Subject: Wardrobe with open shelves for small bedrooms

Hello,

We make flat-pack furniture for people in rented flats. They want one piece that hides their clothes and keeps bags and shoes to hand: a wardrobe with doors and, joined to its left side, open shelves. We expect to sell 3,000 a year. It is priced below the middle of the market, so cost counts, but tenants move and it must come apart and go together again. Two people build it with screwdrivers and need a drill only for the wall.

Closed, it may be 1,000 mm wide and stand 650 mm out from the wall, handles included. Skirting boards are up to 15 mm thick. Everything must open within 1,000 mm of the wall, because the bed is there. It is often built and raised under a 1,900 mm ceiling. Keep it under 75 kg. People brush past the open end, so it should have no corner to catch a hip.

Inside we need 500 mm of hanging rail for 450 mm hangers, with 900 mm clear below it, for 25 kg; shelves for folded clothes, 15 kg each; and a drawer for 10 kg, out of sight, that uncovers two thirds of its length. Outside, at least four bags 250 mm wide and 280 mm high need a place each, with 5 kg a shelf. No shelf or rail may sag over 2 mm.

Doors get tugged (200 N) and the base gets kicked (300 N). Children climb, so it must be held to the masonry wall by something that takes the 267 N of ASTM F3096. It is white, and wiped with a damp cloth.

Our shop saws, routs, bores, presses, edges and sprays boards, and bends and welds tube and sheet. The router takes boards up to 1,250 mm long; longer ones are drilled in jigs with pointed drills. Suppliers cover castings, mouldings, glass, textiles and standard fittings.

Regards,
Product manager

# The design

## What the room and the clothes fix

A 450 mm hanger needs a cabinet a little over 500 mm deep. I make the sides 528 deep and put the rail at mid depth, which leaves 39 mm between hanger and back.

The ceiling limits the height twice, because the wardrobe is built lying down and then raised. At the full 1,900 mm, with 531 mm of depth over the back, the diagonal is √(1900² + 531²) = 1,973 mm and it can't be stood up. At 1,700 the diagonal is 1,781 mm.

The contents add up to 95 kg: 25 on the rail, 15 on each of two inner shelves, 10 in the drawer and 5 on each of six open shelves. The other load cases are the tug, the kick and the climbing child.

## One cabinet, with the open shelves hung on its side

The closed cabinet is 620 wide and the open unit 280, so 900 in all. The open unit could be a bookcase with its own outer upright. That board, about 497 x 1,697 x 15 mm, adds 8.6 kg to a wardrobe that must stay under 75. It also puts a straight edge where people brush past.

Instead, six 15 mm shelves are fixed to the cabinet's left side and to a back board that stands on its own foot. Their outer front corner is free and is rounded to 195 mm. The pitch is (1700 − 3 − 15)/5 = 336.4 mm, which gives five places 321 mm high. Behind the curve each shelf keeps a full-width area 302 mm deep for the bag.

Each shelf has two dowels and three 4 mm screws at the side, and two screws through the back board. With 50 N centred 140 mm out, and no help from the back board, the side screws hold 50 x 140/7.5 = 930 N between them, or 310 N each, over 24 mm of grip.

## Doors that clear the bed

A single door across the cabinet would reach about 1,170 mm from the wall. Sliding doors need no room in front, but uncover only half the opening, and a full-width drawer couldn't come out. Two doors of 308.5 mm with 3 mm between them reach about 860 mm.

The usual door is one 16 mm board with blind 35 mm hinge bores. At 1,610 mm the door is too long for the router. In a jig, an ordinary 118 degree drill of 35 mm has a point 10.5 mm long, and only about 4 mm of board lies under the bore. So the door has two layers of MDF: a 12 mm core with the bores right through it, and a 4 mm face that closes them. They are pressed together in the factory, and a band round the edge covers the joint.

All holes are symmetric about mid height, so the same door turned upside down serves the other side. Four bought self-closing hinges carry each door of about 6 kg.

## A drawer that passes the hinges

The drawer lies behind the doors, under a fixed shelf. An open hinge reaches about 15 mm in from the side, so 25 mm spacers carry the runners inward. The drawer front is 538 wide in a 588 opening and passes the hinges by about 10 mm. The fingers pull in a 38 mm gap above it.

Full-extension runners of 450 mm would bring the front to 990 mm from the wall, with 10 mm to spare, and cost more. Roller runners open 340 mm and bring it to 880. They uncover 318 of the drawer's 424 mm inside, or 75%. The price is that both doors must be opened first.

## Boards and joints that survive a move

Many screws go into board edges: at the open shelves, the back, the feet and the drawer. Chipboard edges crumble when screws are driven again, so the carcass and drawer box are plywood, 16 mm for most pieces and 15 for the open shelves, back board and loose shelf. MDF does for the doors, the 3 mm back and the 6 mm drawer base. All of it is bought faced in white melamine, the door layers on their outer faces only.

Top, bottom and fixed shelf each meet the sides with four cams and four dowels. The dowels sit dry in holes 0.1 mm tight and carry the shear. The cams pull the boards together and let go again. The back, with 20 screws, keeps the frame from leaning.

The rail is an oval steel tube, 15.9 x 31.8 x 0.8 mm. With I about 6,900 mm⁴ over 579 mm, 250 N spread along it gives 5WL³/384EI = 0.4 mm of sag, and the same load at the middle 0.7 mm. The loose shelf above lies on four pins and can be set at three heights. With E taken as 5,000 N/mm², 150 N bends it 0.5 mm between the sides and the fixed shelf 0.4 mm. The loose one, held only near its corners, will sag a little more.

## Kicks, tugs and climbing

Two plinths hang under the bottom board. A kick at the lower edge tries to swing a plinth about its top, so a dowel at each end, 32 mm above the floor, ties it to the sides. Near one end, that dowel takes up to 300 x 87/58 = 450 N, or 9 MPa in shear.

A tug at the middle of a handle puts 100 N on each of its two M4 screws, about 3.4 MPa under the head.

With doors open and the drawer loaded, I estimate that only some 70 N at the top tips an unfastened wardrobe. Two woven straps therefore tie the top to the wall across the skirting gap. If one takes all 267 N, it sees 267/(19.7 x 1.5) = 9 MPa beside its hole, and its screw presses on the top with 267/(4.8 x 13) = 4.3 MPa.

## Making 3,000 a year

This volume suits sawn, drilled and routed boards with no tooling of our own beyond jigs. Most boards are rectangles of one thickness. The open shelves are routed to one outline, all six alike. Cut edges that show at the front get 0.5 mm ABS band, except the ends of the drawer's spacers. Those ends still need a coat of white lacquer, and so do the spacers' long edges, the upper and lower edges of the sides and back board, and the lower edges of the plinths. The model doesn't have that coat yet.

Hinges, runners, handles, cams, dowels, pins, feet, rail supports and straps are bought, and the holes follow their data sheets. The rail is cut from chromed tube.

## Order of assembly

1. Dowel and screw the open shelves to the left side, from inside the cabinet, then add the back board.
2. Fit bolts, spacers, runners, hinge plates and rail supports to both sides.
3. Dowel the plinths to the bottom. Put the three boards between the sides and lock the cams.
4. Screw on the back and feet, and raise the wardrobe.
5. Screw the straps to the wall, push the wardrobe back and screw them to its top.
6. Lay in the rail and the loose shelf.
7. Build the drawer and roll it in with its front raised.
8. Hang the doors with the drawer drawn out. The lowest hinge is 25 mm above the drawer's side, so a driver reaches it.

## Check against the brief

- **Width 1,000 closed:** met, 900. The right door's handle swings about 100 mm past the side when fully open and 28 mm when square, so a wall there needs a gap.
- **650 from the wall:** met, 590.5 over the handles, with the skirting.
- **Opening within 1,000:** met, 880 at the drawer and 860 at the doors.
- **1,900 ceiling:** met, 1,781 while raised and 1,707 standing, over the strap screws.
- **75 kg:** to be weighed. 73 litres of plywood at 0.68, 20 litres of MDF at 0.75 and about 2.5 kg of fittings make about 67 kg. Poplar plywood would be lighter.
- **No corner at the hip:** met, 195 mm radius.
- **Rail:** met, 558 mm between the supports and 1,004 mm clear below. Clothes 900 long leave only about 100 mm for a pile on the fixed shelf.
- **Drawer:** met for reach, 75%, and hidden behind the doors. The runners are rated at 25 kg; the drawer and its load weigh about 14.
- **Bags:** met, five places 280 wide and 321 high.
- **Loads and 2 mm sag:** to be tested. Taken as beams, the rail and inner shelves sag 0.7 mm at most; I expect about 1 mm at an open shelf's free corner.
- **Tug, kick and 267 N restraint:** to be tested. The plugs suit masonry only.
- **Rebuilding with screwdrivers:** to be tested over several rounds. The fixed shelf's cams need a short driver, and so do the strap screws in the top under a 1,900 ceiling.
- **White and wipeable:** met on the faces and the banded edges, open on the others. The upper and lower edges of the sides and back board, the lower edges of the plinths and the edges of the drawer's spacers have no band. A damp cloth will reach them, and bare plywood would have to be kept dry, so the lacquer must be specified for them before release, which adds a step to the cost.
- **Price:** not costed. The two-layer doors and the plywood are where it is most at risk.

design.py (build123d, millimetres) builds the pieces and their assembly, and ends with product, the parts list, where each made piece names the folder of its shop programs. Its other words: bodies: what moves as one, the first standing still; joins: how the copies of a body hold; joints: a tree, each at 0 in the pose drawn; after: joints that move first; holds_by: the pair that keeps a setting, or hand, or load; stops: copies that meet at the end of a range; order: each copy with the way it comes from, and how far; show: about six seconds of the product at work; carries: the load of its use; yearly: how many are made in a year; spec: the ratings, loads, sizes and flows of such a product; turn: leaves its place by turning.

FILE: design.py
"""Flat-pack wardrobe: two doors, an inner drawer, and six rounded open shelves on the left."""
import math

from build123d import *


# Carcass. Depths run back from the sides' front edges, heights up from the floor.
WIDTH, DEPTH, HEIGHT = 620, 528, 1700
T = 16  # board, bought faced with white melamine
BAND = 0.5  # edge band on the cut edges that show; sizes hold over it
BACK_T, BACK_INSET = 3, 1
FOOT_L, FOOT_W, FOOT_H, FOOT_SINK, FOOT_INSET = 40, 15, 3, 0.7, 22  # glides out at the corners, against tipping
FOOT_ROWS = (FOOT_INSET, DEPTH - FOOT_INSET)
PLINTH_TOP, PLINTH_SETBACK = 90, 2
INNER = WIDTH - 2 * T
LEVELS = {"Bottom": PLINTH_TOP + T / 2, "Fixed shelf": 306, "Top": HEIGHT - T / 2}  # mid-planes
SETBACK, GRID = 37, 32  # System 32
ROWS = (SETBACK, DEPTH - SETBACK)
DOWEL_ROWS = (SETBACK + GRID, DEPTH - SETBACK - GRID)
PLINTH_Y = (PLINTH_SETBACK + T / 2, DEPTH - PLINTH_SETBACK - T / 2)
PLINTH_DOWELS, PLINTH_END_DOWEL = (-6 * GRID, 0, 6 * GRID), 32  # into the bottom; low into the sides, to take a kick
BACK_SCREWS_X, BACK_SCREWS_Z = (-100, 100), [130 + 255 * k for k in range(7)]  # in the fixed boards, in the sides

# Open unit
OPEN_W, OPEN_T, OPEN_SETBACK, OPEN_R = 280, 15, 16, 195
OPEN_BACK = DEPTH - OPEN_T
TIERS = 5
TIER_PITCH = (HEIGHT - FOOT_H - OPEN_T) / TIERS
TIER_Z = [FOOT_H + OPEN_T / 2 + k * TIER_PITCH for k in range(TIERS + 1)]
TIER_DOWELS, TIER_SCREWS = (101, 427), (53, 149, 475)  # along the side; two screws take the pull near the free corner
TIER_BACK_SCREWS = (-70, -210)  # along the back board

# Doors and handles
DOOR_GAP, DOOR_AIR = 3, 2.5  # between the doors, and behind them
DOOR_W, DOOR_H = (WIDTH - DOOR_GAP) / 2, HEIGHT - PLINTH_TOP
DOOR_MID = PLINTH_TOP + DOOR_H / 2
# A door overhangs the router's table, and the jig leaves no flat floor: whatever the drill, its 35 hole ends in a point that breaks through.
CORE_T = 12  # so the cup bores pass through a core, a face pressed on in the factory floors them, and the band covers the joint
HINGES = (-640, -250, 250, 640)  # from mid height; a driver reaches the lowest over the open drawer's side
HANDLE_L, HANDLE_W, HANDLE_CENTRES, HANDLE_FROM_EDGE = 136, 10, 128, 21  # centred on the door's height; System 32 screw centres
HANDLE_H, HANDLE_BAR, HANDLE_R, HANDLE_TAP = 26, 5, 2.5, (2, 11)  # tapped M4
DRAFT = 1

# Rail, loose shelf and wall straps
RAIL_W, RAIL_H, RAIL_WALL, RAIL_Z, RAIL_PLAY = 15.875, 31.75, 0.8, 1334, 0.3  # oval tube, 5/8 x 1 1/4 inch
RAIL_R = RAIL_W / 2 - 0.1
SUPPORT_T, SUPPORT_W, SUPPORT_CUP, SUPPORT_ROOT, SUPPORT_SCREWS = 3, 27, 12, 0.8, 2 * GRID
RAIL_L = INNER - 2 * SUPPORT_T - 3
PIN_Z, PIN_D = 1440, 5
LOOSE_W, LOOSE_D, LOOSE_T = INNER - 4, DEPTH - 12, 15
NOTCH_L, NOTCH_W, NOTCH_DEEP = 12, 6.35, 4
STRAP_W, STRAP_T, STRAP_END, STRAP_X = 25, 1.5, 20, (-200, 200)  # each end runs on past its screw
STRAP_REACH, STRAP_DROP = 95, 15  # one screw in the top, so far from the wall; the other in the wall, so far below the top
WALL_Y = DEPTH + BACK_T + 15  # a skirting board's thickness behind the back
WASHER_D, WASHER_T, STRAP_HOLE, PLUG_D, PLUG_L = 25, 1.5, 5.3, 8, 40

# Drawer. Its depths run back from the runners' front ends, its heights up from its sides' lower edges.
RUNNER_L, RUNNER_TRAVEL, RUNNER_GAP, RUNNER_H, RUNNER_T, RUNNER_UNDER, WHEEL = 450, 340, 12.5, 24, 1.2, 3, 20
WHEEL_INSET, STOP_L, STOP_DEEP = 14, 3, 6  # the stop tab meets the front wheel at 66 degrees, too steep to ride over
SLIDER_WAY = RUNNER_H + 1 + STOP_DEEP  # top of the front wheel
TRACK_SCREWS, SLIDER_SCREWS, SLIDER_INSET = (37, 197, 389), (40, 225, 400), 6
RUNNER_Y, RUNNER_Z = 22, 128  # front end, and the line of its screws
SPACER_T, SPACER_H = 25, 40  # the drawer passes hinge arms that stand up to 15 off the side
SPACER_SCREWS, SPACER_SINK = (69, 165, 293, 421), 3
DRAWER_Z = RUNNER_Z - RUNNER_H / 2 + RUNNER_UNDER
DRAWER_PLAY = 0.25  # a side, on top of the runners' gap
DRAWER_W, DRAWER_H = INNER - 2 * (SPACER_T + RUNNER_GAP + DRAWER_PLAY), 110
DRAWER_CAM, DRAWER_DOWEL, DRAWER_SCREWS = 80, 40, (40, 88)
DRAWER_BACK = RUNNER_L - 18  # mid-plane
FRONT_W, FRONT_H, FRONT_DROP = INNER - 2 * SPACER_T, 150, 9  # the fingers pull in the gap over it
DRAWER_TILT = 4.3  # lifts the stop tabs over the front wheels
BASE_T, BASE_LAP, GROOVE_W, GROOVE_DEEP, GROOVE_LIP = 6, 5, 6.8, 6, 12
GROOVE_Z, BASE_TOP = GROOVE_LIP + GROOVE_W / 2, GROOVE_LIP + BASE_T
BASE_SCREWS = (-150, 0, 150)  # up into the drawer's back; they hold the drawer square
FRONT_GROOVE_L = DRAWER_W - 12

# Fittings, to their data sheets
CUP_D, CUP_DEEP, CUP_X = 35, 11.5, 20.5  # 35 mm concealed hinge; the cup's centre from the door's edge
CUP_SCREWS, CUP_SCREW_OFFSET, CUP_FLANGE, CUP_PLAY = 48, 6, 1.2, 0.3
PIVOT_DEEP, PIVOT_OUT, SWING, ARM_SCREW = 8.6, 10.2, 105, 11
CAM_D, CAM_H, CAM_REACH, CAM_LOCK = 15, 12, 34, 105  # 15 mm cam for a 34 mm bolt, turned until it bites
DOWEL_D, DOWEL_L, DOWEL_IN_FACE = 8, 30, 10

# Holes as (radius, depth)
DOWEL_HOLE = (DOWEL_D - 0.1) / 2  # the flutes grip in it dry, so that the wardrobe knocks down again
DOWEL_FACE, DOWEL_EDGE = (DOWEL_HOLE, DOWEL_IN_FACE + 1), (DOWEL_HOLE, DOWEL_L - DOWEL_IN_FACE + 1)
CAM_BORE, BOLT_EDGE, BOLT_PILOT = (CAM_D / 2 + 0.1, CAM_H + 0.5), (4, CAM_REACH), (2.5, 12)
PIN_HOLE, PILOT_STRAP = (PIN_D / 2, 11.5), (1.6, 13)
PILOT_3, PILOT_35, PILOT_4 = (1, 18), (1.25, 13), (1.4, 13)  # for 3, 3.5 and 4 mm screws
PILOT_FOOT, PILOT_RUNNER, PILOT_4_EDGE = (1, 19), (1.25, 15), (1.4, 26)
CLEAR_R, SINK_R = 2.25, 4  # for 4 mm screws

# Hole patterns of a side as (depth, height)
BOLT_SPOTS = [(y, z) for z in LEVELS.values() for y in ROWS]
DOWEL_SPOTS = [(y, z) for z in LEVELS.values() for y in DOWEL_ROWS] + [(y, PLINTH_END_DOWEL) for y in PLINTH_Y]
PLATE_SPOTS = [(SETBACK, DOOR_MID + z + s * GRID / 2) for z in HINGES for s in (-1, 1)]
SPACER_SPOTS = [(RUNNER_Y + y, RUNNER_Z) for y in SPACER_SCREWS]
SUPPORT_SPOTS = [(DEPTH / 2, RAIL_Z + s * SUPPORT_SCREWS / 2) for s in (-1, 1)]
PIN_SPOTS = [(y, PIN_Z + k * GRID) for y in ROWS for k in (-1, 0, 1)]
TIER_DOWEL_SPOTS = [(y, z) for z in TIER_Z for y in TIER_DOWELS]
TIER_SCREW_SPOTS = [(y, z) for z in TIER_Z for y in TIER_SCREWS]
# ... of the back, as (x, height)
BACK_SPOTS = [(s * (WIDTH - T) / 2, z) for s in (-1, 1) for z in BACK_SCREWS_Z] + [(x, z) for z in LEVELS.values() for x in BACK_SCREWS_X]
# ... and of a door, from its hinge edge and mid height
CUP_SCREW_SPOTS = [(CUP_X + CUP_SCREW_OFFSET, z + s * CUP_SCREWS / 2) for z in HINGES for s in (-1, 1)]
HANDLE_SPOTS = [(DOOR_W - HANDLE_FROM_EDGE, s * HANDLE_CENTRES / 2) for s in (-1, 1)]

LEFT, RIGHT = HANDS = (1, -1)
UP = (Align.CENTER, Align.CENTER, Align.MIN)
DOWN = (Align.CENTER, Align.CENTER, Align.MAX)
FLIP = Rot(180, 0, 0)
REAR = Rot(-90, 0, 0)  # z toward the wall
FRONT, BEHIND, ABOVE, BELOW = (0, -1, 0), (0, 1, 0), (0, 0, 1), (0, 0, -1)


def wall(hand, span=INNER):
    """Frame on the left or right one of two upright faces: hand * x runs back, y up, z toward the middle."""
    return Plane((-hand * span / 2, 0, 0), x_dir=(0, hand, 0), z_dir=(hand, 0, 0)).location


def side(hand):
    with BuildPart() as panel:
        with Locations((hand * (DEPTH + BAND) / 2, (HEIGHT + FOOT_H) / 2)):
            Box(DEPTH - BAND, HEIGHT - FOOT_H, T, align=DOWN)
        for spots, hole in ((BOLT_SPOTS, BOLT_PILOT), (DOWEL_SPOTS, DOWEL_FACE), (PIN_SPOTS, PIN_HOLE),
                            (PLATE_SPOTS + SUPPORT_SPOTS, PILOT_35), (SPACER_SPOTS, PILOT_4)):
            with Locations(*[(hand * y, z) for y, z in spots]):
                Hole(*hole)
        with Locations(*[Pos(hand * DEPTH, z, -T / 2) * Rot(0, 90 * hand, 0) for z in BACK_SCREWS_Z]):
            Hole(*PILOT_3)
        with Locations(*[Pos(hand * y, FOOT_H, -T / 2) * Rot(90, 0, 0) for y in FOOT_ROWS]):
            Hole(*PILOT_FOOT)
    return panel.part


def make_right_side():
    return side(RIGHT)


def make_left_side():
    with BuildPart() as panel:
        add(side(LEFT))
        with Locations(*TIER_SCREW_SPOTS):
            CounterSinkHole(CLEAR_R, SINK_R, counter_sink_angle=90)
        with Locations(*[Pos(y, z, -T) * FLIP for y, z in TIER_DOWEL_SPOTS]):
            Hole(*DOWEL_FACE)
    return panel.part


def make_fixed_shelf():
    with BuildPart() as board:
        with Locations((0, (DEPTH + BAND) / 2)):
            Box(INNER, DEPTH - BAND, T)
        with Locations(*[Pos(h * (INNER / 2 - CAM_REACH), y, -T / 2) * FLIP for h in HANDS for y in ROWS]):
            Hole(*CAM_BORE)
        for rows, hole in ((ROWS, BOLT_EDGE), (DOWEL_ROWS, DOWEL_EDGE)):
            with Locations(*[wall(h) * Pos(h * y, 0) * FLIP for h in HANDS for y in rows]):
                Hole(*hole)
        with Locations(*[Pos(x, DEPTH) * REAR for x in BACK_SCREWS_X]):
            Hole(*PILOT_3)
    return board.part


def make_top():
    with BuildPart() as board:
        add(make_fixed_shelf())
        with Locations(*[(x, WALL_Y - STRAP_REACH, T / 2) for x in STRAP_X]):
            Hole(*PILOT_STRAP)
    return board.part


def make_bottom():
    with BuildPart() as board:
        add(make_fixed_shelf())
        with Locations(*[Pos(x, y, -T / 2) * FLIP for y in PLINTH_Y for x in PLINTH_DOWELS]):
            Hole(*DOWEL_FACE)
    return board.part


def make_plinth():
    with BuildPart() as board:
        Box(INNER, T, PLINTH_TOP - FOOT_H, align=DOWN)
        with Locations(*[(x, 0) for x in PLINTH_DOWELS]):
            Hole(*DOWEL_EDGE)
        with Locations(*[wall(h) * Pos(0, PLINTH_END_DOWEL - PLINTH_TOP) * FLIP for h in HANDS]):
            Hole(*DOWEL_EDGE)
    return board.part


def make_back():
    with BuildPart() as sheet:
        Box(WIDTH - 2 * BACK_INSET, BACK_T, DOOR_H - 2 * BACK_INSET)
        with Locations(*[Pos(x, BACK_T / 2, z - DOOR_MID) * REAR for x, z in BACK_SPOTS]):
            CounterSinkHole(1.7, 3, counter_sink_angle=90)
    return sheet.part


def make_loose_shelf():
    with BuildPart() as board:
        Box(LOOSE_W, LOOSE_D, LOOSE_T, align=UP)
        with BuildSketch():  # notches drop over the pins, so that the shelf can't be dragged off them
            with GridLocations(LOOSE_W, ROWS[1] - ROWS[0], 2, 2):
                SlotOverall(2 * NOTCH_L, NOTCH_W)
        extrude(amount=NOTCH_DEEP, mode=Mode.SUBTRACT)
    return board.part


def tier_plan(inset):
    with BuildSketch() as plan:
        with Locations((0, OPEN_BACK)):
            Rectangle(OPEN_W - inset, OPEN_BACK - OPEN_SETBACK - inset, align=Align.MAX)
        fillet(plan.vertices().group_by(Axis.X)[0].sort_by(Axis.Y)[0], OPEN_R - inset)
    return plan.sketch


def make_rounded_shelf():
    with BuildPart() as board:
        extrude(tier_plan(BAND), amount=OPEN_T / 2, both=True)
        for rows, hole in ((TIER_DOWELS, DOWEL_EDGE), (TIER_SCREWS, PILOT_4_EDGE)):
            with Locations(*[Plane.YZ.location * Pos(y, 0) for y in rows]):
                Hole(*hole)
        with Locations(*[Pos(x, OPEN_BACK) * REAR for x in TIER_BACK_SCREWS]):
            Hole(*PILOT_4_EDGE)
    return board.part


def make_back_board():
    with BuildPart() as board:
        with Locations((0, 0, FOOT_H)):
            Box(OPEN_W - BAND, OPEN_T, HEIGHT - FOOT_H, align=(Align.MAX, Align.MAX, Align.MIN))
        with Locations(*[Pos(x, 0, z) * REAR for z in TIER_Z for x in TIER_BACK_SCREWS]):
            CounterSinkHole(CLEAR_R, SINK_R, counter_sink_angle=90)
        with Locations(Pos(FOOT_INSET - OPEN_W, -OPEN_T / 2, FOOT_H) * FLIP):
            Hole(*PILOT_FOOT)
    return board.part


def door_layer(thickness):
    """Symmetric about mid height, so that the right door is the left one upside down."""
    with BuildPart() as layer:
        with Locations((DOOR_W / 2, 0)):
            Box(DOOR_W - 2 * BAND, DOOR_H - 2 * BAND, thickness, align=DOWN)
        with Locations(*HANDLE_SPOTS):
            Hole(CLEAR_R)
    return layer.part


def make_door_face():
    return door_layer(T - CORE_T)


def make_door_core():
    with BuildPart() as core:
        add(door_layer(CORE_T))
        with Locations(*[(CUP_X, z) for z in HINGES]):
            Hole(CUP_D / 2)
        with Locations(*CUP_SCREW_SPOTS):
            Hole(PILOT_35[0])
    return core.part


def make_rail():
    with BuildPart() as tube:
        with BuildSketch(Plane.YZ):
            RectangleRounded(RAIL_W, RAIL_H, RAIL_R)
            offset(amount=-RAIL_WALL, mode=Mode.SUBTRACT)
        extrude(amount=RAIL_L / 2, both=True)
    return tube.part


def make_spacer():
    with BuildPart() as strip:
        Box(RUNNER_L, SPACER_H, SPACER_T, align=(Align.MIN, Align.CENTER, Align.MAX))
        with Locations(*[(x, 0) for x in SPACER_SCREWS]):
            CounterSinkHole(CLEAR_R, SINK_R + SPACER_SINK, counter_sink_angle=90)
        with Locations(*[(x, 0) for x in TRACK_SCREWS]):
            Hole(*PILOT_RUNNER)
    return strip.part


def drawer_side(hand):
    with BuildPart() as board:
        with Locations((hand * RUNNER_L / 2, DRAWER_H / 2)):
            Box(RUNNER_L, DRAWER_H, T, align=UP)
        with Locations((hand * RUNNER_L / 2, GROOVE_Z, T)):
            Box(RUNNER_L, GROOVE_W, GROOVE_DEEP, align=DOWN, mode=Mode.SUBTRACT)
        with Locations((hand * CAM_REACH, DRAWER_CAM, T)):
            Hole(*CAM_BORE)
        for z, hole in ((DRAWER_CAM, BOLT_EDGE), (DRAWER_DOWEL, DOWEL_EDGE)):
            with Locations(Pos(0, z, T / 2) * Rot(0, -90 * hand, 0)):
                Hole(*hole)
        with Locations(*[Pos(hand * DRAWER_BACK, z) * FLIP for z in DRAWER_SCREWS]):
            CounterSinkHole(CLEAR_R, SINK_R, counter_sink_angle=90)
        with Locations(*[Pos(hand * x, 0, SLIDER_INSET) * Rot(90, 0, 0) for x in SLIDER_SCREWS]):
            Hole(*PILOT_RUNNER)
    return board.part


def make_left_drawer_side():
    return drawer_side(LEFT)


def make_right_drawer_side():
    return drawer_side(RIGHT)


def make_drawer_front():
    with BuildPart() as board:
        with Locations((0, FRONT_H / 2 - FRONT_DROP)):
            Box(FRONT_W - 2 * BAND, FRONT_H - 2 * BAND, T, align=DOWN)
        with BuildSketch():
            with Locations((0, GROOVE_Z)):
                SlotOverall(FRONT_GROOVE_L, GROOVE_W)
        extrude(amount=-GROOVE_DEEP, mode=Mode.SUBTRACT)
        for z, hole in ((DRAWER_CAM, BOLT_PILOT), (DRAWER_DOWEL, DOWEL_FACE)):
            with Locations(*[(h * (DRAWER_W - T) / 2, z) for h in HANDS]):
                Hole(*hole)
    return board.part


def make_drawer_back():
    span = DRAWER_W - 2 * T
    with BuildPart() as board:
        with Locations((0, BASE_TOP)):  # it stands on the base
            Box(span, DRAWER_H - BASE_TOP, T, align=(Align.CENTER, Align.MIN, Align.CENTER))
        with Locations(*[Pos(x, BASE_TOP) * Rot(90, 0, 0) for x in BASE_SCREWS]):
            Hole(*PILOT_3)
        with Locations(*[Pos(h * span / 2, z) * Rot(0, 90 * h, 0) for h in HANDS for z in DRAWER_SCREWS]):
            Hole(*PILOT_4_EDGE)
    return board.part


def make_drawer_base():
    with BuildPart() as sheet:
        with Locations((0, -BASE_LAP)):
            Box(DRAWER_W - 2 * T + 2 * BASE_LAP, RUNNER_L + BASE_LAP, BASE_T, align=(Align.CENTER, Align.MIN, Align.MIN))
        with Locations(*[Pos(x, DRAWER_BACK) * FLIP for x in BASE_SCREWS]):
            CounterSinkHole(1.7, 3, counter_sink_angle=90)
    return sheet.part


# Bought parts

def turned(*outline):
    """A round part from its half outline as (radius, z)."""
    with BuildPart() as part:
        with BuildSketch(Plane.XZ):
            Polygon((0, outline[0][1]), *outline, (0, outline[-1][1]), align=None)
        revolve(axis=Axis.Z)
    return part.part


def cross_recess(part, top, across):
    with BuildPart() as driven:
        add(part)
        with Locations((0, 0, top)):
            Box(across, 1, 1.6, align=DOWN, mode=Mode.SUBTRACT)
            Box(1, across, 1.6, align=DOWN, mode=Mode.SUBTRACT)
    return driven.part


def make_wood_screw(d, length):
    return cross_recess(turned((0.15, -length), (d / 2, 1.2 * d - length), (d / 2, -d / 2), (d, 0)), 0, d)


def make_pan_screw(d, length):
    return cross_recess(turned((d / 2, -length), (d / 2, 0), (0.95 * d, 0), (0.95 * d, 0.4 * d), (0.6 * d, 0.8 * d)), 0.8 * d, d)


def make_band(x, y, z):
    with BuildPart() as band:
        Box(x, y, z, align=UP)
    return band.part


def make_frame_band(width, height):
    with BuildPart() as band:
        Box(width, height, T, align=DOWN)
        Box(width - 2 * BAND, height - 2 * BAND, T, align=DOWN, mode=Mode.SUBTRACT)
    return band.part


def make_rounded_shelf_band():
    with BuildPart() as band:
        extrude(tier_plan(0) - tier_plan(BAND), amount=OPEN_T / 2, both=True)
    return band.part


def make_handle():
    with BuildPart() as handle:
        with BuildSketch(Plane.XY.offset(HANDLE_H - HANDLE_R)) as plan:
            RectangleRounded(HANDLE_L, HANDLE_W, HANDLE_R)
        extrude(amount=HANDLE_R, taper=DRAFT)
        extrude(plan.sketch, amount=HANDLE_R - HANDLE_H, taper=DRAFT)
        fillet(handle.edges().group_by(Axis.Z)[-1], HANDLE_R - 0.5)
        with BuildSketch(Plane.XZ) as room:  # for the fingers
            Trapezoid(2 * HANDLE_CENTRES - HANDLE_L, HANDLE_H - HANDLE_BAR, 90 - 2 * DRAFT, align=(Align.CENTER, Align.MIN))
            fillet(room.vertices().group_by(Axis.Y)[-1], 1.5)
        extrude(amount=HANDLE_W, both=True, mode=Mode.SUBTRACT)
        fillet([e for e in handle.edges(Select.LAST) if abs(e.center().Y) > 1 and abs(e.center().X) < HANDLE_CENTRES / 2 - 3 and e.center().Z > 1], 1)
        with Locations(*[Pos(s * HANDLE_CENTRES / 2, 0) * FLIP for s in (-1, 1)]):
            Hole(*HANDLE_TAP)
    return handle.part


def make_rail_support():
    seat = RAIL_W + 2 * RAIL_PLAY
    with BuildPart() as support:
        with BuildSketch():
            SlotOverall(SUPPORT_SCREWS + 20, SUPPORT_W, rotation=90)
        extrude(amount=SUPPORT_T, taper=DRAFT)
        with BuildSketch(Plane.XY.offset(SUPPORT_T)):  # a cup, open at the top
            with Locations((0, RAIL_H / 2)):
                SlotOverall(2 * (RAIL_H + SUPPORT_T), seat + 2 * SUPPORT_T, rotation=90)
                SlotOverall(2 * RAIL_H, seat, rotation=90, mode=Mode.SUBTRACT)
                Rectangle(SUPPORT_W, 2 * SUPPORT_SCREWS, align=(Align.CENTER, Align.MIN), mode=Mode.SUBTRACT)
        extrude(amount=SUPPORT_CUP, taper=DRAFT)
        fillet(support.faces().filter_by(Plane.XY).sort_by(Axis.Z)[1].inner_wires().edges(), SUPPORT_ROOT)
        with Locations(*[(0, s * SUPPORT_SCREWS / 2, SUPPORT_T) for s in (-1, 1)]):
            CounterSinkHole(2, 3.5, counter_sink_angle=90)
    return support.part

def make_wall_strap():
    """As fitted: up the wall, over the washer's edge, and taut along the top."""
    with BuildPart() as strap:
        with BuildSketch(Plane.YZ):
            for inset, mode in ((0, Mode.ADD), (STRAP_T, Mode.SUBTRACT)):
                with BuildSketch(mode=mode) as corner:
                    with Locations((-inset, STRAP_T - inset)):
                        Rectangle(STRAP_REACH + STRAP_END, STRAP_DROP + STRAP_END + STRAP_T, align=Align.MAX)
                    fillet(corner.vertices().group_by(Axis.X)[-1].sort_by(Axis.Y)[-1], 2 * STRAP_T - inset)
        extrude(amount=STRAP_W / 2, both=True)
        with Locations((0, -STRAP_REACH, STRAP_T), Pos(0, 0, -STRAP_DROP) * REAR):
            Hole(STRAP_HOLE / 2)
    return strap.part


def make_washer():
    with BuildPart() as washer:
        Cylinder(WASHER_D / 2, WASHER_T, align=UP)
        Hole(STRAP_HOLE / 2)
    return washer.part


def make_wall_plug():
    with BuildPart() as plug:
        Cylinder(PLUG_D / 2, PLUG_L, align=DOWN)
        Hole(1.8)
    return plug.part


def make_bumper():
    return turned((3.4, -DOOR_AIR), (4, 0))


def make_foot():
    with BuildPart() as foot:
        with BuildSketch():
            RectangleRounded(FOOT_W, FOOT_L, 3)
        extrude(amount=FOOT_H)
        with Locations((0, 0, FOOT_H)):  # sunk deep enough to keep the screw off the floor
            CounterSinkHole(1.7, 3 + FOOT_SINK, counter_sink_angle=90)
    return foot.part


def make_dowel():
    r, end = DOWEL_D / 2, DOWEL_L / 2
    with BuildPart() as dowel:
        add(turned((r - 1, -end), (r, 1 - end), (r, end - 1), (r - 1, end)))
        with PolarLocations(r, 16, start_angle=360 / 32):  # flutes
            Cylinder(0.4, DOWEL_L, mode=Mode.SUBTRACT)
    return dowel.part


def make_shelf_pin():
    r = PIN_D / 2
    return turned((r, -9.5), (r, 0), (3.5, 0), (3.5, 1.5), (r, 1.5), (r, 10.5))


def make_cam_bolt():
    return cross_recess(turned((2, -11), (3.1, -8), (3.1, 0), (3.75, 0), (3.75, 1.5), (3, 1.5), (3, 24.9), (2, 25.9),
                               (2, 29.9), (3.4, 30.4), (3.4, 31.6), (2.6, 32.4)), 32.4, 4)


def make_cam():
    with BuildPart() as cam:
        Cylinder(CAM_D / 2, CAM_H, align=DOWN)
        with Locations((1.1, 0, -3)):  # off-centre track: its wall thickens as the cam turns, and draws the bolt in
            Cylinder(5, CAM_H, align=DOWN, mode=Mode.SUBTRACT)
        with BuildSketch(Plane.XZ):  # slot for the bolt's neck
            with Locations((CAM_D * 0.45, -T / 2)):
                Rectangle(CAM_D / 2, 4.6)
        revolve(axis=Axis.Z, revolution_arc=200, mode=Mode.SUBTRACT)
        with BuildSketch(Plane.YZ):  # mouth for the bolt's head, open below
            with Locations((0, -CAM_H)):
                SlotCenterToCenter(2 * CAM_H - T, 7.4, rotation=90)
        extrude(amount=CAM_D, mode=Mode.SUBTRACT)
    return cross_recess(cam.part, 0, CAM_D / 2)


def make_cam_cap():
    return turned((10, 0), (10, 0.5))


def make_hinge_plate():
    with BuildPart() as plate:
        with BuildSketch():
            SlotOverall(GRID + 14, 14, rotation=90)
            Rectangle(38, 16)
        extrude(amount=2)
        Box(38, 10, 10, align=UP)  # the arm slides on to this rib
        with Locations((ARM_SCREW, 0, 10)):
            Hole(2, 8)
        with Locations((0, GRID / 2, 2), (0, -GRID / 2, 2)):
            CounterSinkHole(2.1, 3.5, counter_sink_angle=90)
    return plate.part


def make_hinge_arm():
    plate, neck = SETBACK + DOOR_AIR, 11 - PIVOT_OUT
    with BuildPart() as arm:
        with Locations((plate - 3, 0, 2)):
            Box(46, 13, 10, align=UP)
        with Locations((plate + 1, 0, 2)):
            Box(40, 10, 8, align=UP, mode=Mode.SUBTRACT)
        with Locations((plate - 14, 0, 12)):  # screw that sets the door sideways
            Cylinder(3.2, 1.6)
        with BuildSketch(Plane.XY.offset(12)):  # slot that passes under the clamping screw
            with Locations((plate + ARM_SCREW + 8, 0)):
                SlotCenterToCenter(20, 4.3)
        extrude(amount=-2, mode=Mode.SUBTRACT)
        with BuildSketch(Plane.XZ):  # neck, cranked round to the pivot
            Polygon((-PIVOT_DEEP - 2.1, neck), (3, neck), (plate - 25, 5), (plate - 25, 12), (5, neck + 5), (-PIVOT_DEEP - 2.1, neck + 5), align=None)
            with Locations((-PIVOT_DEEP - 1.35, 6 - PIVOT_OUT)):
                Rectangle(1.5, 12)
            with Locations((-PIVOT_DEEP, -PIVOT_OUT)):
                Circle(1.5)
                Circle(1.03, mode=Mode.SUBTRACT)
        extrude(amount=3.8, both=True)
    return arm.part


def make_hinge_cup():
    middle = CUP_X - T
    with BuildPart() as cup:
        with BuildSketch(Plane.YZ):  # flange, on the door's back
            with Locations((0, middle)):
                Circle(CUP_D / 2 + CUP_FLANGE)
            with Locations((0, middle + CUP_SCREW_OFFSET)):
                SlotOverall(CUP_SCREWS + 14, 13)
        extrude(amount=CUP_FLANGE)
        with Locations(Plane.YZ.location * Pos(0, middle)):
            Cylinder((CUP_D - CUP_PLAY) / 2, CUP_DEEP, align=DOWN)
            Hole((CUP_D - CUP_PLAY) / 2 - 0.6, CUP_DEEP - 0.6)
        with Locations(*[Plane.YZ.location * Pos(s * CUP_SCREWS / 2, middle + CUP_SCREW_OFFSET, CUP_FLANGE) for s in (-1, 1)]):
            CounterSinkHole(2.1, 3, counter_sink_angle=90)
        with Locations(Location((-PIVOT_DEEP, 0, -PIVOT_OUT), (90, 0, 0))):
            Cylinder(1, 14.8)
    return cup.part


def make_runner_track(hand):
    deep = RUNNER_GAP - RUNNER_T - 0.5
    lip = 5 if hand == LEFT else RUNNER_T  # the left track guides its wheel; in the right one it floats, for the boards' tolerance
    with BuildPart() as track:
        with Locations((hand * RUNNER_L / 2, RUNNER_H / 2)):  # a C, open to the drawer
            Box(RUNNER_L, RUNNER_H, deep, align=UP)
            with Locations((0, 0, RUNNER_T)):
                Box(RUNNER_L, RUNNER_H - 2 * RUNNER_T, deep - 2 * RUNNER_T, align=UP, mode=Mode.SUBTRACT)
                Box(RUNNER_L, RUNNER_H - 2 * lip, deep, align=UP, mode=Mode.SUBTRACT)
        with Locations((hand * 24, RUNNER_H, RUNNER_T)):  # cut away to lift the drawer out
            Box(48, 2 * RUNNER_H - 12, deep, align=UP, mode=Mode.SUBTRACT)
        with Locations(*[(hand * x, RUNNER_H / 2, RUNNER_T) for x in TRACK_SCREWS]):
            CounterSinkHole(2.4, 3.5, counter_sink_angle=90)
        with Locations((hand * WHEEL_INSET, SLIDER_WAY - WHEEL / 2)):
            Cylinder(WHEEL / 2 - 2, RUNNER_T, align=UP)
            with Locations((0, 0, RUNNER_T)):
                Cylinder(WHEEL / 2 - 0.02, 7.9, align=UP)
    return track.part


def make_runner_slider(hand):
    top, low = SLIDER_WAY + RUNNER_T, RUNNER_UNDER - RUNNER_T
    stop = RUNNER_TRAVEL + WHEEL_INSET + math.sqrt(STOP_DEEP * (WHEEL - STOP_DEEP))
    with BuildPart() as slider:
        with BuildSketch(Plane.YZ):  # a Z: over the front wheel, down the drawer's side, and under it
            Polygon((low, RUNNER_GAP - RUNNER_T), (top - RUNNER_T, RUNNER_GAP - RUNNER_T), (top - RUNNER_T, 1.6), (top, 1.6), (top, RUNNER_GAP),
                    (RUNNER_UNDER, RUNNER_GAP), (RUNNER_UNDER, RUNNER_GAP + 12), (low, RUNNER_GAP + 12), align=None)
        extrude(amount=RUNNER_L, dir=(hand, 0, 0))
        with Locations(*[Location((hand * x, low, RUNNER_GAP + SLIDER_INSET), (90, 0, 0)) for x in SLIDER_SCREWS]):
            CounterSinkHole(2, 3, RUNNER_UNDER, counter_sink_angle=90)
        with Locations((hand * (stop + STOP_L / 2), SLIDER_WAY - STOP_DEEP / 2, 1.6)):  # stop tab, pressed into the corner of flange and web
            Box(STOP_L, STOP_DEEP, RUNNER_GAP - 1.6, align=UP)
        with Locations((hand * (RUNNER_L - WHEEL_INSET), RUNNER_T + WHEEL / 2, 2.6)):  # rear wheel on its rivet
            Cylinder(WHEEL / 2 - 0.02, 6.7, align=UP)
            Cylinder(2.5, RUNNER_GAP - 2.6, align=UP)
    return slider.part


# Places

def on_sides(spots, lift=0, hands=HANDS):
    return [wall(h) * Pos(h * y, z, lift) for h in hands for y, z in spots]


def turned_over(hand):
    return Rot(0, 0, 0 if hand == LEFT else 180)


PROUD = 0.5  # a screw's head over a shallow countersink
DOWEL_SEAT = Pos(0, 0, DOWEL_L / 2 - DOWEL_IN_FACE)
doors = [Pos(-h * WIDTH / 2, -DOOR_AIR, DOOR_MID) * REAR * turned_over(h) for h in HANDS]
hinges = [wall(h) * Pos(-h * DOOR_AIR, DOOR_MID + z) * turned_over(h) for h in HANDS for z in HINGES]
runners = {h: wall(h) * Pos(h * RUNNER_Y, RUNNER_Z - RUNNER_H / 2, SPACER_T) for h in HANDS}
drawer = Pos(0, RUNNER_Y, DRAWER_Z)
drawer_sides = {h: drawer * wall(h, DRAWER_W) for h in HANDS}
drawer_ends = {h: drawer * Pos(-h * (DRAWER_W - T) / 2, 0) for h in HANDS}
bolts = on_sides(BOLT_SPOTS) + [drawer_ends[h] * Pos(0, 0, DRAWER_CAM) * REAR * Rot(0, 0, 90 * h) for h in HANDS]
cams = [bolt * Plane((0, -T / 2, CAM_REACH), x_dir=(0, 0, -1), z_dir=(0, -1, 0)).location * Rot(0, 0, -CAM_LOCK) for bolt in bolts]
feet = [*[Pos(-h * (WIDTH - T) / 2, y, FOOT_H) * FLIP for h in HANDS for y in FOOT_ROWS],
        Pos(FOOT_INSET - OPEN_W - WIDTH / 2, DEPTH - OPEN_T / 2, FOOT_H) * Rot(180, 0, 90)]
straps = [Pos(x, WALL_Y, HEIGHT) for x in STRAP_X]
top_ends = [strap * Pos(0, -STRAP_REACH, STRAP_T) for strap in straps]
wall_ends = [strap * Pos(0, -STRAP_T, -STRAP_DROP) * REAR * FLIP for strap in straps]
loose_shelf = Pos(0, DEPTH / 2, PIN_Z + PIN_D / 2 - NOTCH_DEEP)
drawer_front = drawer * Rot(90, 180, 0)

if __name__ == "__main__":
    dowel, bolt, cam, cap = make_dowel(), make_cam_bolt(), make_cam(), make_cam_cap()
    screw_13, screw_15 = make_wood_screw(3.5, 13), make_wood_screw(3.5, 15)
    screw_20, screw_35, screw_40 = make_wood_screw(3, 20), make_wood_screw(4, 35), make_wood_screw(4, 40)
    plinth, rounded_shelf, spacer, support = make_plinth(), make_rounded_shelf(), make_spacer(), make_rail_support()
    core, face, handle, handle_screw = make_door_core(), make_door_face(), make_handle(), make_pan_screw(4, 25)
    plate, arm, cup, arm_screw = make_hinge_plate(), make_hinge_arm(), make_hinge_cup(), make_pan_screw(4, 8)
    pin, foot, bumper = make_shelf_pin(), make_foot(), make_bumper()
    strap, washer, plug, strap_screw, wall_screw = make_wall_strap(), make_washer(), make_wall_plug(), make_pan_screw(4.8, 16), make_pan_screw(4.8, 50)
    side_band, deck_band, drawer_band = make_band(T, BAND, HEIGHT - FOOT_H), make_band(INNER, BAND, T), make_band(T, RUNNER_L, BAND)
    door_band, shelf_band = make_frame_band(DOOR_W, DOOR_H), make_rounded_shelf_band()
    assembly = Compound(children=[
        wall(LEFT) * make_left_side(),  # Left side-1
        wall(RIGHT) * make_right_side(),  # Right side-1
        Pos(0, 0, LEVELS["Bottom"]) * make_bottom(),  # Bottom-1
        Pos(0, 0, LEVELS["Fixed shelf"]) * make_fixed_shelf(),  # Fixed shelf-1
        Pos(0, 0, LEVELS["Top"]) * make_top(),  # Top-1
        *[Pos(0, y, PLINTH_TOP) * plinth for y in PLINTH_Y],  # Plinth
        Pos(0, DEPTH + BACK_T / 2, DOOR_MID) * make_back(),  # Back-1
        *[Pos(-WIDTH / 2, 0, z) * rounded_shelf for z in TIER_Z],  # Rounded shelf
        Pos(-WIDTH / 2, DEPTH) * make_back_board(),  # Back board-1
        *[door * core for door in doors],  # Door core
        *[door * Pos(0, 0, -CORE_T) * face for door in doors],  # Door face
        *[door * Pos(DOOR_W - HANDLE_FROM_EDGE, 0, -T) * Rot(180, 0, 90) * handle for door in doors],  # Handle
        *[place * support for place in on_sides([(DEPTH / 2, RAIL_Z)])],  # Rail support
        Pos(0, DEPTH / 2, RAIL_Z) * make_rail(),  # Rail-1
        loose_shelf * make_loose_shelf(),  # Loose shelf-1
        *[runners[h] * Pos(0, RUNNER_H / 2) * turned_over(h) * spacer for h in HANDS],  # Spacer
        drawer_front * make_drawer_front(),  # Drawer front-1
        drawer_sides[LEFT] * make_left_drawer_side(),  # Left drawer side-1
        drawer_sides[RIGHT] * make_right_drawer_side(),  # Right drawer side-1
        drawer * Pos(0, DRAWER_BACK) * Rot(90, 0, 0) * make_drawer_back(),  # Drawer back-1
        drawer * Pos(0, 0, GROOVE_LIP) * make_drawer_base(),  # Drawer base-1
        *[Pos(-h * (WIDTH - T) / 2, BAND / 2, FOOT_H) * side_band for h in HANDS],  # Side band
        *[Pos(0, BAND / 2, z - T / 2) * deck_band for z in LEVELS.values()],  # Deck band
        loose_shelf * Pos(0, -(LOOSE_D + BAND) / 2) * make_band(LOOSE_W, BAND, LOOSE_T),  # Loose shelf band-1
        *[Pos(-WIDTH / 2, 0, z) * shelf_band for z in TIER_Z],  # Rounded shelf band
        Pos((BAND - WIDTH) / 2 - OPEN_W, DEPTH - OPEN_T / 2, FOOT_H) * make_band(BAND, OPEN_T, HEIGHT - FOOT_H),  # Back board band-1
        *[door * Pos(DOOR_W / 2, 0) * door_band for door in doors],  # Door band
        drawer_front * Pos(0, FRONT_H / 2 - FRONT_DROP) * make_frame_band(FRONT_W, FRONT_H),  # Drawer front band-1
        *[drawer_ends[h] * Pos(0, RUNNER_L / 2, DRAWER_H) * drawer_band for h in HANDS],  # Drawer side band
        drawer * Pos(0, DRAWER_BACK, DRAWER_H) * make_band(DRAWER_W - 2 * T, T, BAND),  # Drawer back band-1
        runners[LEFT] * make_runner_track(LEFT),  # Left track-1
        runners[RIGHT] * make_runner_track(RIGHT),  # Right track-1
        runners[LEFT] * Pos(0, 0, DRAWER_PLAY) * make_runner_slider(LEFT),  # Left slider-1
        runners[RIGHT] * Pos(0, 0, DRAWER_PLAY) * make_runner_slider(RIGHT),  # Right slider-1
        *[place * Pos(SETBACK + DOOR_AIR, 0) * plate for place in hinges],  # Hinge plate
        *[place * arm_screw for place in on_sides([(SETBACK + ARM_SCREW, DOOR_MID + z) for z in HINGES], 12)],  # Arm screw
        *[place * arm for place in hinges],  # Hinge arm
        *[place * cup for place in hinges],  # Hinge cup
        *[place * bolt for place in bolts],  # Cam bolt
        *[place * cam for place in cams],  # Cam
        *[place * cap for place in cams],  # Cam cap
        *[place * DOWEL_SEAT * dowel for place in on_sides(DOWEL_SPOTS)],  # Carcass dowel
        *[place * FLIP * DOWEL_SEAT * dowel for place in on_sides(TIER_DOWEL_SPOTS, -T, [LEFT])],  # Tier dowel
        *[Pos(x, y, PLINTH_TOP) * FLIP * DOWEL_SEAT * dowel for y in PLINTH_Y for x in PLINTH_DOWELS],  # Plinth dowel
        *[drawer_ends[h] * Pos(0, 0, DRAWER_DOWEL) * REAR * DOWEL_SEAT * dowel for h in HANDS],  # Drawer dowel
        *[place * screw_40 for place in on_sides(TIER_SCREW_SPOTS, 0, [LEFT])],  # Tier screw
        *[Pos(x - WIDTH / 2, DEPTH, z) * REAR * screw_40 for z in TIER_Z for x in TIER_BACK_SCREWS],  # Back board screw
        *[drawer_sides[h] * Pos(h * DRAWER_BACK, z) * FLIP * screw_40 for h in HANDS for z in DRAWER_SCREWS],  # Drawer screw
        *[drawer * Pos(x, DRAWER_BACK, GROOVE_LIP) * FLIP * screw_20 for x in BASE_SCREWS],  # Base screw
        *[place * screw_35 for place in on_sides(SPACER_SPOTS, SPACER_T - SPACER_SINK)],  # Spacer screw
        *[runners[h] * Pos(h * x, RUNNER_H / 2, RUNNER_T) * screw_15 for h in HANDS for x in TRACK_SCREWS],  # Track screw
        *[drawer_sides[h] * Pos(h * x, -RUNNER_T - PROUD, SLIDER_INSET) * Rot(90, 0, 0) * screw_15 for h in HANDS for x in SLIDER_SCREWS],  # Slider screw
        *[place * screw_15 for place in on_sides(SUPPORT_SPOTS, SUPPORT_T)],  # Support screw
        *[place * screw_15 for place in on_sides(PLATE_SPOTS, 2)],  # Plate screw
        *[door * Pos(x, z, CUP_FLANGE + PROUD) * screw_13 for door in doors for x, z in CUP_SCREW_SPOTS],  # Cup screw
        *[door * Pos(x, z) * handle_screw for door in doors for x, z in HANDLE_SPOTS],  # Handle screw
        *[door * Pos(DOOR_W - HANDLE_FROM_EDGE, s * (DOOR_H - T) / 2) * FLIP * bumper for door in doors for s in (-1, 1)],  # Bumper
        *[place * pin for place in on_sides([(y, PIN_Z) for y in ROWS])],  # Shelf pin
        *[Pos(x, DEPTH + BACK_T, z) * REAR * screw_20 for x, z in BACK_SPOTS],  # Back screw
        *[place * foot for place in feet],  # Foot
        *[place * Pos(0, 0, FOOT_H - FOOT_SINK) * screw_20 for place in feet],  # Foot screw
        *[place * strap for place in straps],  # Wall strap
        *[place * washer for place in top_ends + wall_ends],  # Washer
        *[place * Pos(0, 0, WASHER_T) * strap_screw for place in top_ends],  # Strap screw
        *[place * Pos(0, 0, WASHER_T) * wall_screw for place in wall_ends],  # Wall screw
        *[place * Pos(0, 0, -STRAP_T) * plug for place in wall_ends],  # Wall plug
    ])


def each(piece, last, first=1):
    return [f"{piece}-{k}" for k in range(first, last + 1)]


def half(piece, count, n):
    """The left (1) or right (2) share of a piece's copies, count on each side."""
    return each(piece, n * count, (n - 1) * count + 1)


def put(copies, way=ABOVE, travel=60):
    return {"put": [copies] if isinstance(copies, str) else copies, "from": way, "travel": travel}


def lock_cam(k):
    """The cam drops over the bolt's neck and is turned clockwise; its cap follows."""
    axis = Plane(cams[k - 1]).z_dir
    return [put(f"Cam-{k}", axis, 20) | {"turn": {"at": cams[k - 1].position, "axis": axis, "angle": CAM_LOCK}}, put(f"Cam cap-{k}", axis, 10)]


def board(piece, material="plywood"):
    return {"folder": piece.lower().replace(" ", "_"), "material": material, "finish": "white plastic"}


def bought(name, material, finish, grams):
    return {"bought": name, "material": material, "finish": finish, "grams": grams}


HINGE_N = len(HINGES)
PAIR = [(1, LEFT, "Left"), (2, RIGHT, "Right")]
HINGE = "slide-on concealed cup hinge 35 mm, full overlay, self-closing, 105 deg"
RUNNER = "roller drawer runner 450 with stop tab, {}, opens 340, 25 kg a pair"
decks = [f"{name}-1" for name in LEVELS for _ in ROWS]
cam_boards = 2 * decks + ["Left drawer side-1", "Right drawer side-1"]
dowelled = ([(copy, f"{name} side-1", host) for n, h, name in PAIR
             for copy, host in zip(half("Carcass dowel", len(DOWEL_SPOTS), n), decks + each("Plinth", 2))]
            + [(f"Tier dowel-{k + 1}", "Left side-1", f"Rounded shelf-{k // 2 + 1}") for k in range(12)]
            + [(f"Plinth dowel-{k + 1}", "Bottom-1", f"Plinth-{k // 3 + 1}") for k in range(6)]
            + [(f"Drawer dowel-{n}", "Drawer front-1", f"{name} drawer side-1") for n, h, name in PAIR])
# Each kind of edge band: its width, its grams, the boards that it is glued to, and from where
BANDS = {"Side band": (T, 14, ["Left side-1", "Right side-1"], FRONT), "Deck band": (T, 5, [f"{name}-1" for name in LEVELS], FRONT),
         "Loose shelf band": (LOOSE_T, 5, ["Loose shelf-1"], FRONT), "Rounded shelf band": (OPEN_T, 5, each("Rounded shelf", 6), FRONT),
         "Back board band": (OPEN_T, 13, ["Back board-1"], (-1, 0, 0)), "Door band": (T, 32, each("Door core", 2), FRONT),
         "Drawer front band": (T, 12, ["Drawer front-1"], FRONT), "Drawer back band": (T, 4, ["Drawer back-1"], ABOVE),
         "Drawer side band": (T, 4, ["Left drawer side-1", "Right drawer side-1"], ABOVE)}
banded = [(f"{piece}-{k + 1}", host, way) for piece, (_, _, hosts, way) in BANDS.items() for k, host in enumerate(hosts)]

def edge_board(band, host, way):
    """The factory's work. A door's two layers are first pressed together on their bare faces, against fences on two edges."""
    face = [put(host.replace("core", "face"), FRONT)] if "Door" in host else []
    return {"group": host, "steps": [put(host), *face, put(band, way)]}


def fit_side(n, h, name):
    inward = (h, 0, 0)
    return [put(half("Cam bolt", 6, n) + half("Carcass dowel", len(DOWEL_SPOTS), n), inward),
            put([f"Spacer-{n}", f"Rail support-{n}", *half("Hinge plate", HINGE_N, n)], inward),
            put(half("Spacer screw", 4, n) + half("Support screw", 2, n) + half("Plate screw", 2 * HINGE_N, n) + half("Arm screw", HINGE_N, n), inward),
            put(f"{name} track-1", inward), put(half("Track screw", 3, n), inward)]


def anchor(n):
    """The strap is screwed to the wall first; the wardrobe is pushed back under its free end."""
    return [{"group": f"anchor {n}", "steps": [put(copy, FRONT) for copy in (f"Wall plug-{n}", f"Wall strap-{n}", f"Washer-{n + 2}", f"Wall screw-{n}")]},
            put(f"@anchor {n}", BEHIND, 120), put(f"Washer-{n}"), put(f"Strap screw-{n}")]


def hang_door(n, h, name):
    return [{"group": f"{name} door", "steps": [
        put(f"@Door core-{n}"), put(f"Handle-{n}", FRONT), put(half("Handle screw", 2, n) + half("Bumper", 2, n), BEHIND),
        *[put([a, c], BEHIND) for a, c in zip(half("Hinge arm", HINGE_N, n), half("Hinge cup", HINGE_N, n))], put(half("Cup screw", 2 * HINGE_N, n), BEHIND)]},
        put(f"@{name} door", FRONT, 100)]


product = {
    "name": "Two-door wardrobe with rounded open side shelves",
    "yearly": 3000,
    "pieces": {
        **{piece: board(piece) for piece in ("Left side", "Right side", "Bottom", "Fixed shelf", "Top", "Plinth", "Rounded shelf", "Back board", "Loose shelf",
                                             "Spacer", "Drawer front", "Left drawer side", "Right drawer side", "Drawer back")},
        **{piece: board(piece, "MDF") for piece in ("Door core", "Door face", "Back", "Drawer base")},
        "Rail": {"folder": "rail", "material": "mild steel S235", "finish": "chrome"},
        **{piece: bought(f"ABS edge band {width} x {BAND}, white, from the roll", "ABS", "white plastic", grams) for piece, (width, grams, _, _) in BANDS.items()},
        "Handle": bought("cabinet bar pull, 128 centres, M4, chromed zinc", "zinc", "chrome", 58)
        | {"threads": [{"male": False, "d": 4, "pitch": 0.7, "from": [x, 0, 0], "to": [x, 0, HANDLE_TAP[1]]} for x in (-HANDLE_CENTRES / 2, HANDLE_CENTRES / 2)]},
        "Rail support": bought("open end support for oval wardrobe rail 5/8 x 1 1/4 inch, screws at 64", "ABS", "white plastic", 9),
        # The wall's plugs and screws come in the kit, and are drawn as fitted
        "Wall strap": bought("furniture anti-tip strap 25 x 150, woven polyester, ends and holes heat-sealed, 900 N", "fabric", "white fabric", 4),
        "Wall plug": bought("nylon wall plug 8 x 40, for screws of 4.5 to 6", "PA6", "grey plastic", 1.5),
        **{f"{name} {part}": bought(RUNNER.format(name.lower()), "mild steel S235", "white paint", grams)
           for n, h, name in PAIR for part, grams in (("track", 208), ("slider", 220))},
        "Hinge plate": bought("cross mounting plate for a slide-on concealed hinge, 0 mm", "mild steel", "nickel-plated steel", 16)
        | {"threads": [{"male": False, "d": 4, "pitch": 0.7, "from": [ARM_SCREW, 0, 10], "to": [ARM_SCREW, 0, 2]}]},
        "Hinge arm": bought(HINGE, "mild steel", "nickel-plated steel", 32),
        "Hinge cup": bought(HINGE, "mild steel", "nickel-plated steel", 19),
        "Cam bolt": bought("cam connector bolt 34, wood thread, 5 mm hole, for 15 mm cam", "zinc steel", "zinc steel", 8.7)
        | {"threads": [{"male": True, "d": 6.2, "pitch": -2.2, "from": [0, 0, 0], "to": [0, 0, -11]}]},
        "Cam": bought("cabinet cam fitting 15 x 12, board 16, for bolt 24 or 34, zinc", "zinc", "zinc", 7.4),
        "Cam cap": bought("self-adhesive cover cap 20 mm", "PVC", "white plastic", 0.2),
        **{f"{use} dowel": bought("wood dowel 8 x 30, beech, fluted", "beech", "beech", 1) for use in ("Carcass", "Tier", "Plinth", "Drawer")},
        **{f"{use} screw": {"bought": size} for size, uses in {
            "WOOD 4x40": ("Tier", "Back board", "Drawer"), "WOOD 4x35": ("Spacer",), "WOOD 3x20": ("Back", "Base", "Foot"),
            "WOOD 3.5x15": ("Support", "Plate", "Track", "Slider"), "WOOD 3.5x13": ("Cup",),
            "ISO7045 M4x25": ("Handle",), "ISO7045 M4x8": ("Arm",), "TAPPING 4.8x16": ("Strap",), "TAPPING 4.8x50": ("Wall",)}.items() for use in uses},
        "Bumper": {"bought": "FOOT 8x2.5"},
        # The pins, drawn at their holes' size, are a slip fit; the shelf that lies on them keeps them in
        "Shelf pin": bought("shelf support pin 5 x 20, steel, 15 kg", "mild steel", "nickel", 3.3),
        "Foot": bought("screw-on nylon furniture glide 40 x 15 x 3", "PA6", "white plastic", 2),
        "Washer": bought("large or penny washer M5, 25 x 1.5, zinc steel", "mild steel", "zinc steel", 5.5),
    },
    "bodies": {
        "carcass": ["Left side-1"],
        **{f"{name.lower()} door": [f"Door core-{n}", f"Door face-{n}", f"Door band-{n}", f"Handle-{n}", *half("Handle screw", 2, n), *half("Bumper", 2, n),
                                    *half("Hinge cup", HINGE_N, n), *half("Cup screw", 2 * HINGE_N, n)] for n, h, name in PAIR},
        "drawer": ["Drawer front-1", "Left drawer side-1", "Right drawer side-1", "Drawer back-1", "Drawer base-1", "Left slider-1", "Right slider-1",
                   "Drawer front band-1", "Drawer back band-1", *each("Drawer side band", 2),
                   *each("Drawer dowel", 2), *each("Drawer screw", 4), *each("Base screw", 3), *each("Slider screw", 6),
                   *each("Cam bolt", 14, 13), *each("Cam", 14, 13), *each("Cam cap", 14, 13)],
    },
    "joins": [
        *[[dowel_copy, host, "press"] for dowel_copy, *hosts in dowelled for host in hosts],
        *[[band, host, "glue"] for band, host, way in banded],
        *[[f"Cam cap-{k + 1}", host, "glue"] for k, host in enumerate(cam_boards)],
        *[[f"Door face-{n}", f"Door {part}-{n}", "glue"] for n in (1, 2) for part in ("core", "band")],
        *[[copy, f"Door core-{n}", "glue"] for n in (1, 2) for copy in half("Bumper", 2, n)],
        *[["Loose shelf-1", copy, "rests"] for copy in each("Shelf pin", 4)],
        *[["Rail-1", copy, "rests"] for copy in each("Rail support", 2)],
    ],
    "joints": [
        *[{"name": f"{name.lower()} door", "type": "hinge", "on": "carcass", "moves": f"{name.lower()} door",
           "at": [-h * (INNER / 2 + PIVOT_OUT), -DOOR_AIR - PIVOT_DEEP, DOOR_MID], "axis": [0, 0, -h], "range": [0, SWING],
           "holds_by": [f"Hinge cup-{HINGE_N * n}", f"Hinge arm-{HINGE_N * n}"]} for n, h, name in PAIR],
        {"name": "drawer", "type": "slide", "on": "carcass", "moves": "drawer", "at": [0, RUNNER_Y, RUNNER_Z], "axis": FRONT,
         "range": [0, RUNNER_TRAVEL], "after": {"left door": SWING, "right door": SWING}},
    ],
    "stops": [{"joint": "left door", "at": 0, "between": ["Bumper-1", "Deck band-3"]}, {"joint": "right door", "at": 0, "between": ["Bumper-4", "Deck band-3"]},
              *[{"joint": f"{name.lower()} door", "at": SWING, "between": [f"Hinge cup-{HINGE_N * n}", f"Hinge arm-{HINGE_N * n}"]} for n, h, name in PAIR],
              {"joint": "drawer", "at": 0, "between": ["Drawer front-1", "Left track-1"]},
              {"joint": "drawer", "at": RUNNER_TRAVEL, "between": ["Left slider-1", "Left track-1"]}],
    "order": [
        *[edge_board(*entry) for entry in banded],
        put("@Left side-1"), put(each("Tier dowel", 12), (-1, 0, 0)), *[put(copy, (-1, 0, 0)) for copy in each("@Rounded shelf", 6)],
        put(each("Tier screw", len(TIER_SCREW_SPOTS)), (1, 0, 0)), put("@Back board-1", BEHIND), put(each("Back board screw", 12), BEHIND), *fit_side(*PAIR[0]),
        {"group": "floor", "steps": [put("@Bottom-1"), put(each("Plinth dowel", 6), BELOW), put(each("Plinth", 2), BELOW)]},
        *[put(group, (1, 0, 0)) for group in ("@floor", "@Fixed shelf-1", "@Top-1")],
        {"group": "right side", "steps": [put("@Right side-1"), *fit_side(*PAIR[1])]}, put("@right side", (1, 0, 0)),
        *[step for k in range(1, 13) for step in lock_cam(k)],
        put("Back-1", BEHIND), put(each("Back screw", len(BACK_SPOTS)), BEHIND),
        put(each("Foot", len(feet)), BELOW), put(each("Foot screw", len(feet)), BELOW),
        *[step for n in (1, 2) for step in anchor(n)],
        {"put": ["Rail-1"], "path": [[0, 0, RAIL_H + 5], [0, -DEPTH, 0]]},
        *[put(half("Shelf pin", 2, n), (h, 0, 0), 20) for n, h, name in PAIR],
        {"put": ["@Loose shelf-1"], "path": [[0, 0, 10], [0, -DEPTH - 20, 0]]},
        {"group": "drawer", "steps": [
            put("@Drawer front-1"), put(each("Cam bolt", 14, 13) + each("Drawer dowel", 2), BEHIND),
            put("@Left drawer side-1", BEHIND), put("@Right drawer side-1", BEHIND), *lock_cam(13), *lock_cam(14),
            put("Drawer base-1", BEHIND, RUNNER_L + 20), put("@Drawer back-1", BEHIND),
            *[put(half("Drawer screw", 2, n), (-h, 0, 0)) for n, h, name in PAIR], put(each("Base screw", 3), BELOW),
            put(["Left slider-1", "Right slider-1"], BELOW), put(each("Slider screw", 6), BELOW)]},
        # The drawer goes in with its front raised, until the tabs have passed the front wheels
        {"put": ["@drawer"], "turn": {"at": [0, RUNNER_Y + RUNNER_L, RUNNER_Z + RUNNER_H / 2], "axis": (-1, 0, 0), "angle": DRAWER_TILT},
         "path": [[0, 50 - RUNNER_L, 0], [0, 0, SLIDER_WAY - 1], [0, -150, 0]]},
        *hang_door(*PAIR[0]), *hang_door(*PAIR[1]),
    ],
    "show": [{"move": {"left door": SWING, "right door": SWING}, "seconds": 2}, {"move": {"drawer": RUNNER_TRAVEL}, "seconds": 1.3},
             {"move": {"drawer": 0}, "seconds": 1.2}, {"move": {"left door": 0, "right door": 0}, "seconds": 1.8}],
    "carries": [{"on": ["Rail-1"], "newtons": 250}, {"on": ["Loose shelf-1"], "newtons": 150}, {"on": ["Fixed shelf-1"], "newtons": 150},
                {"on": ["Drawer base-1"], "newtons": 100}, {"on": each("Rounded shelf", 6), "newtons": 6 * 50}],
    "spec": {"size": [WIDTH + OPEN_W, None, HEIGHT],
             "loads": [{"on": "Wall strap-1", "newtons": 267, "way": BEHIND},  # what a tip restraint must hold, ASTM F3096
                       {"on": "Handle-1", "newtons": 200, "way": FRONT}, {"on": "Plinth-1", "newtons": 300, "way": BEHIND}]},
}
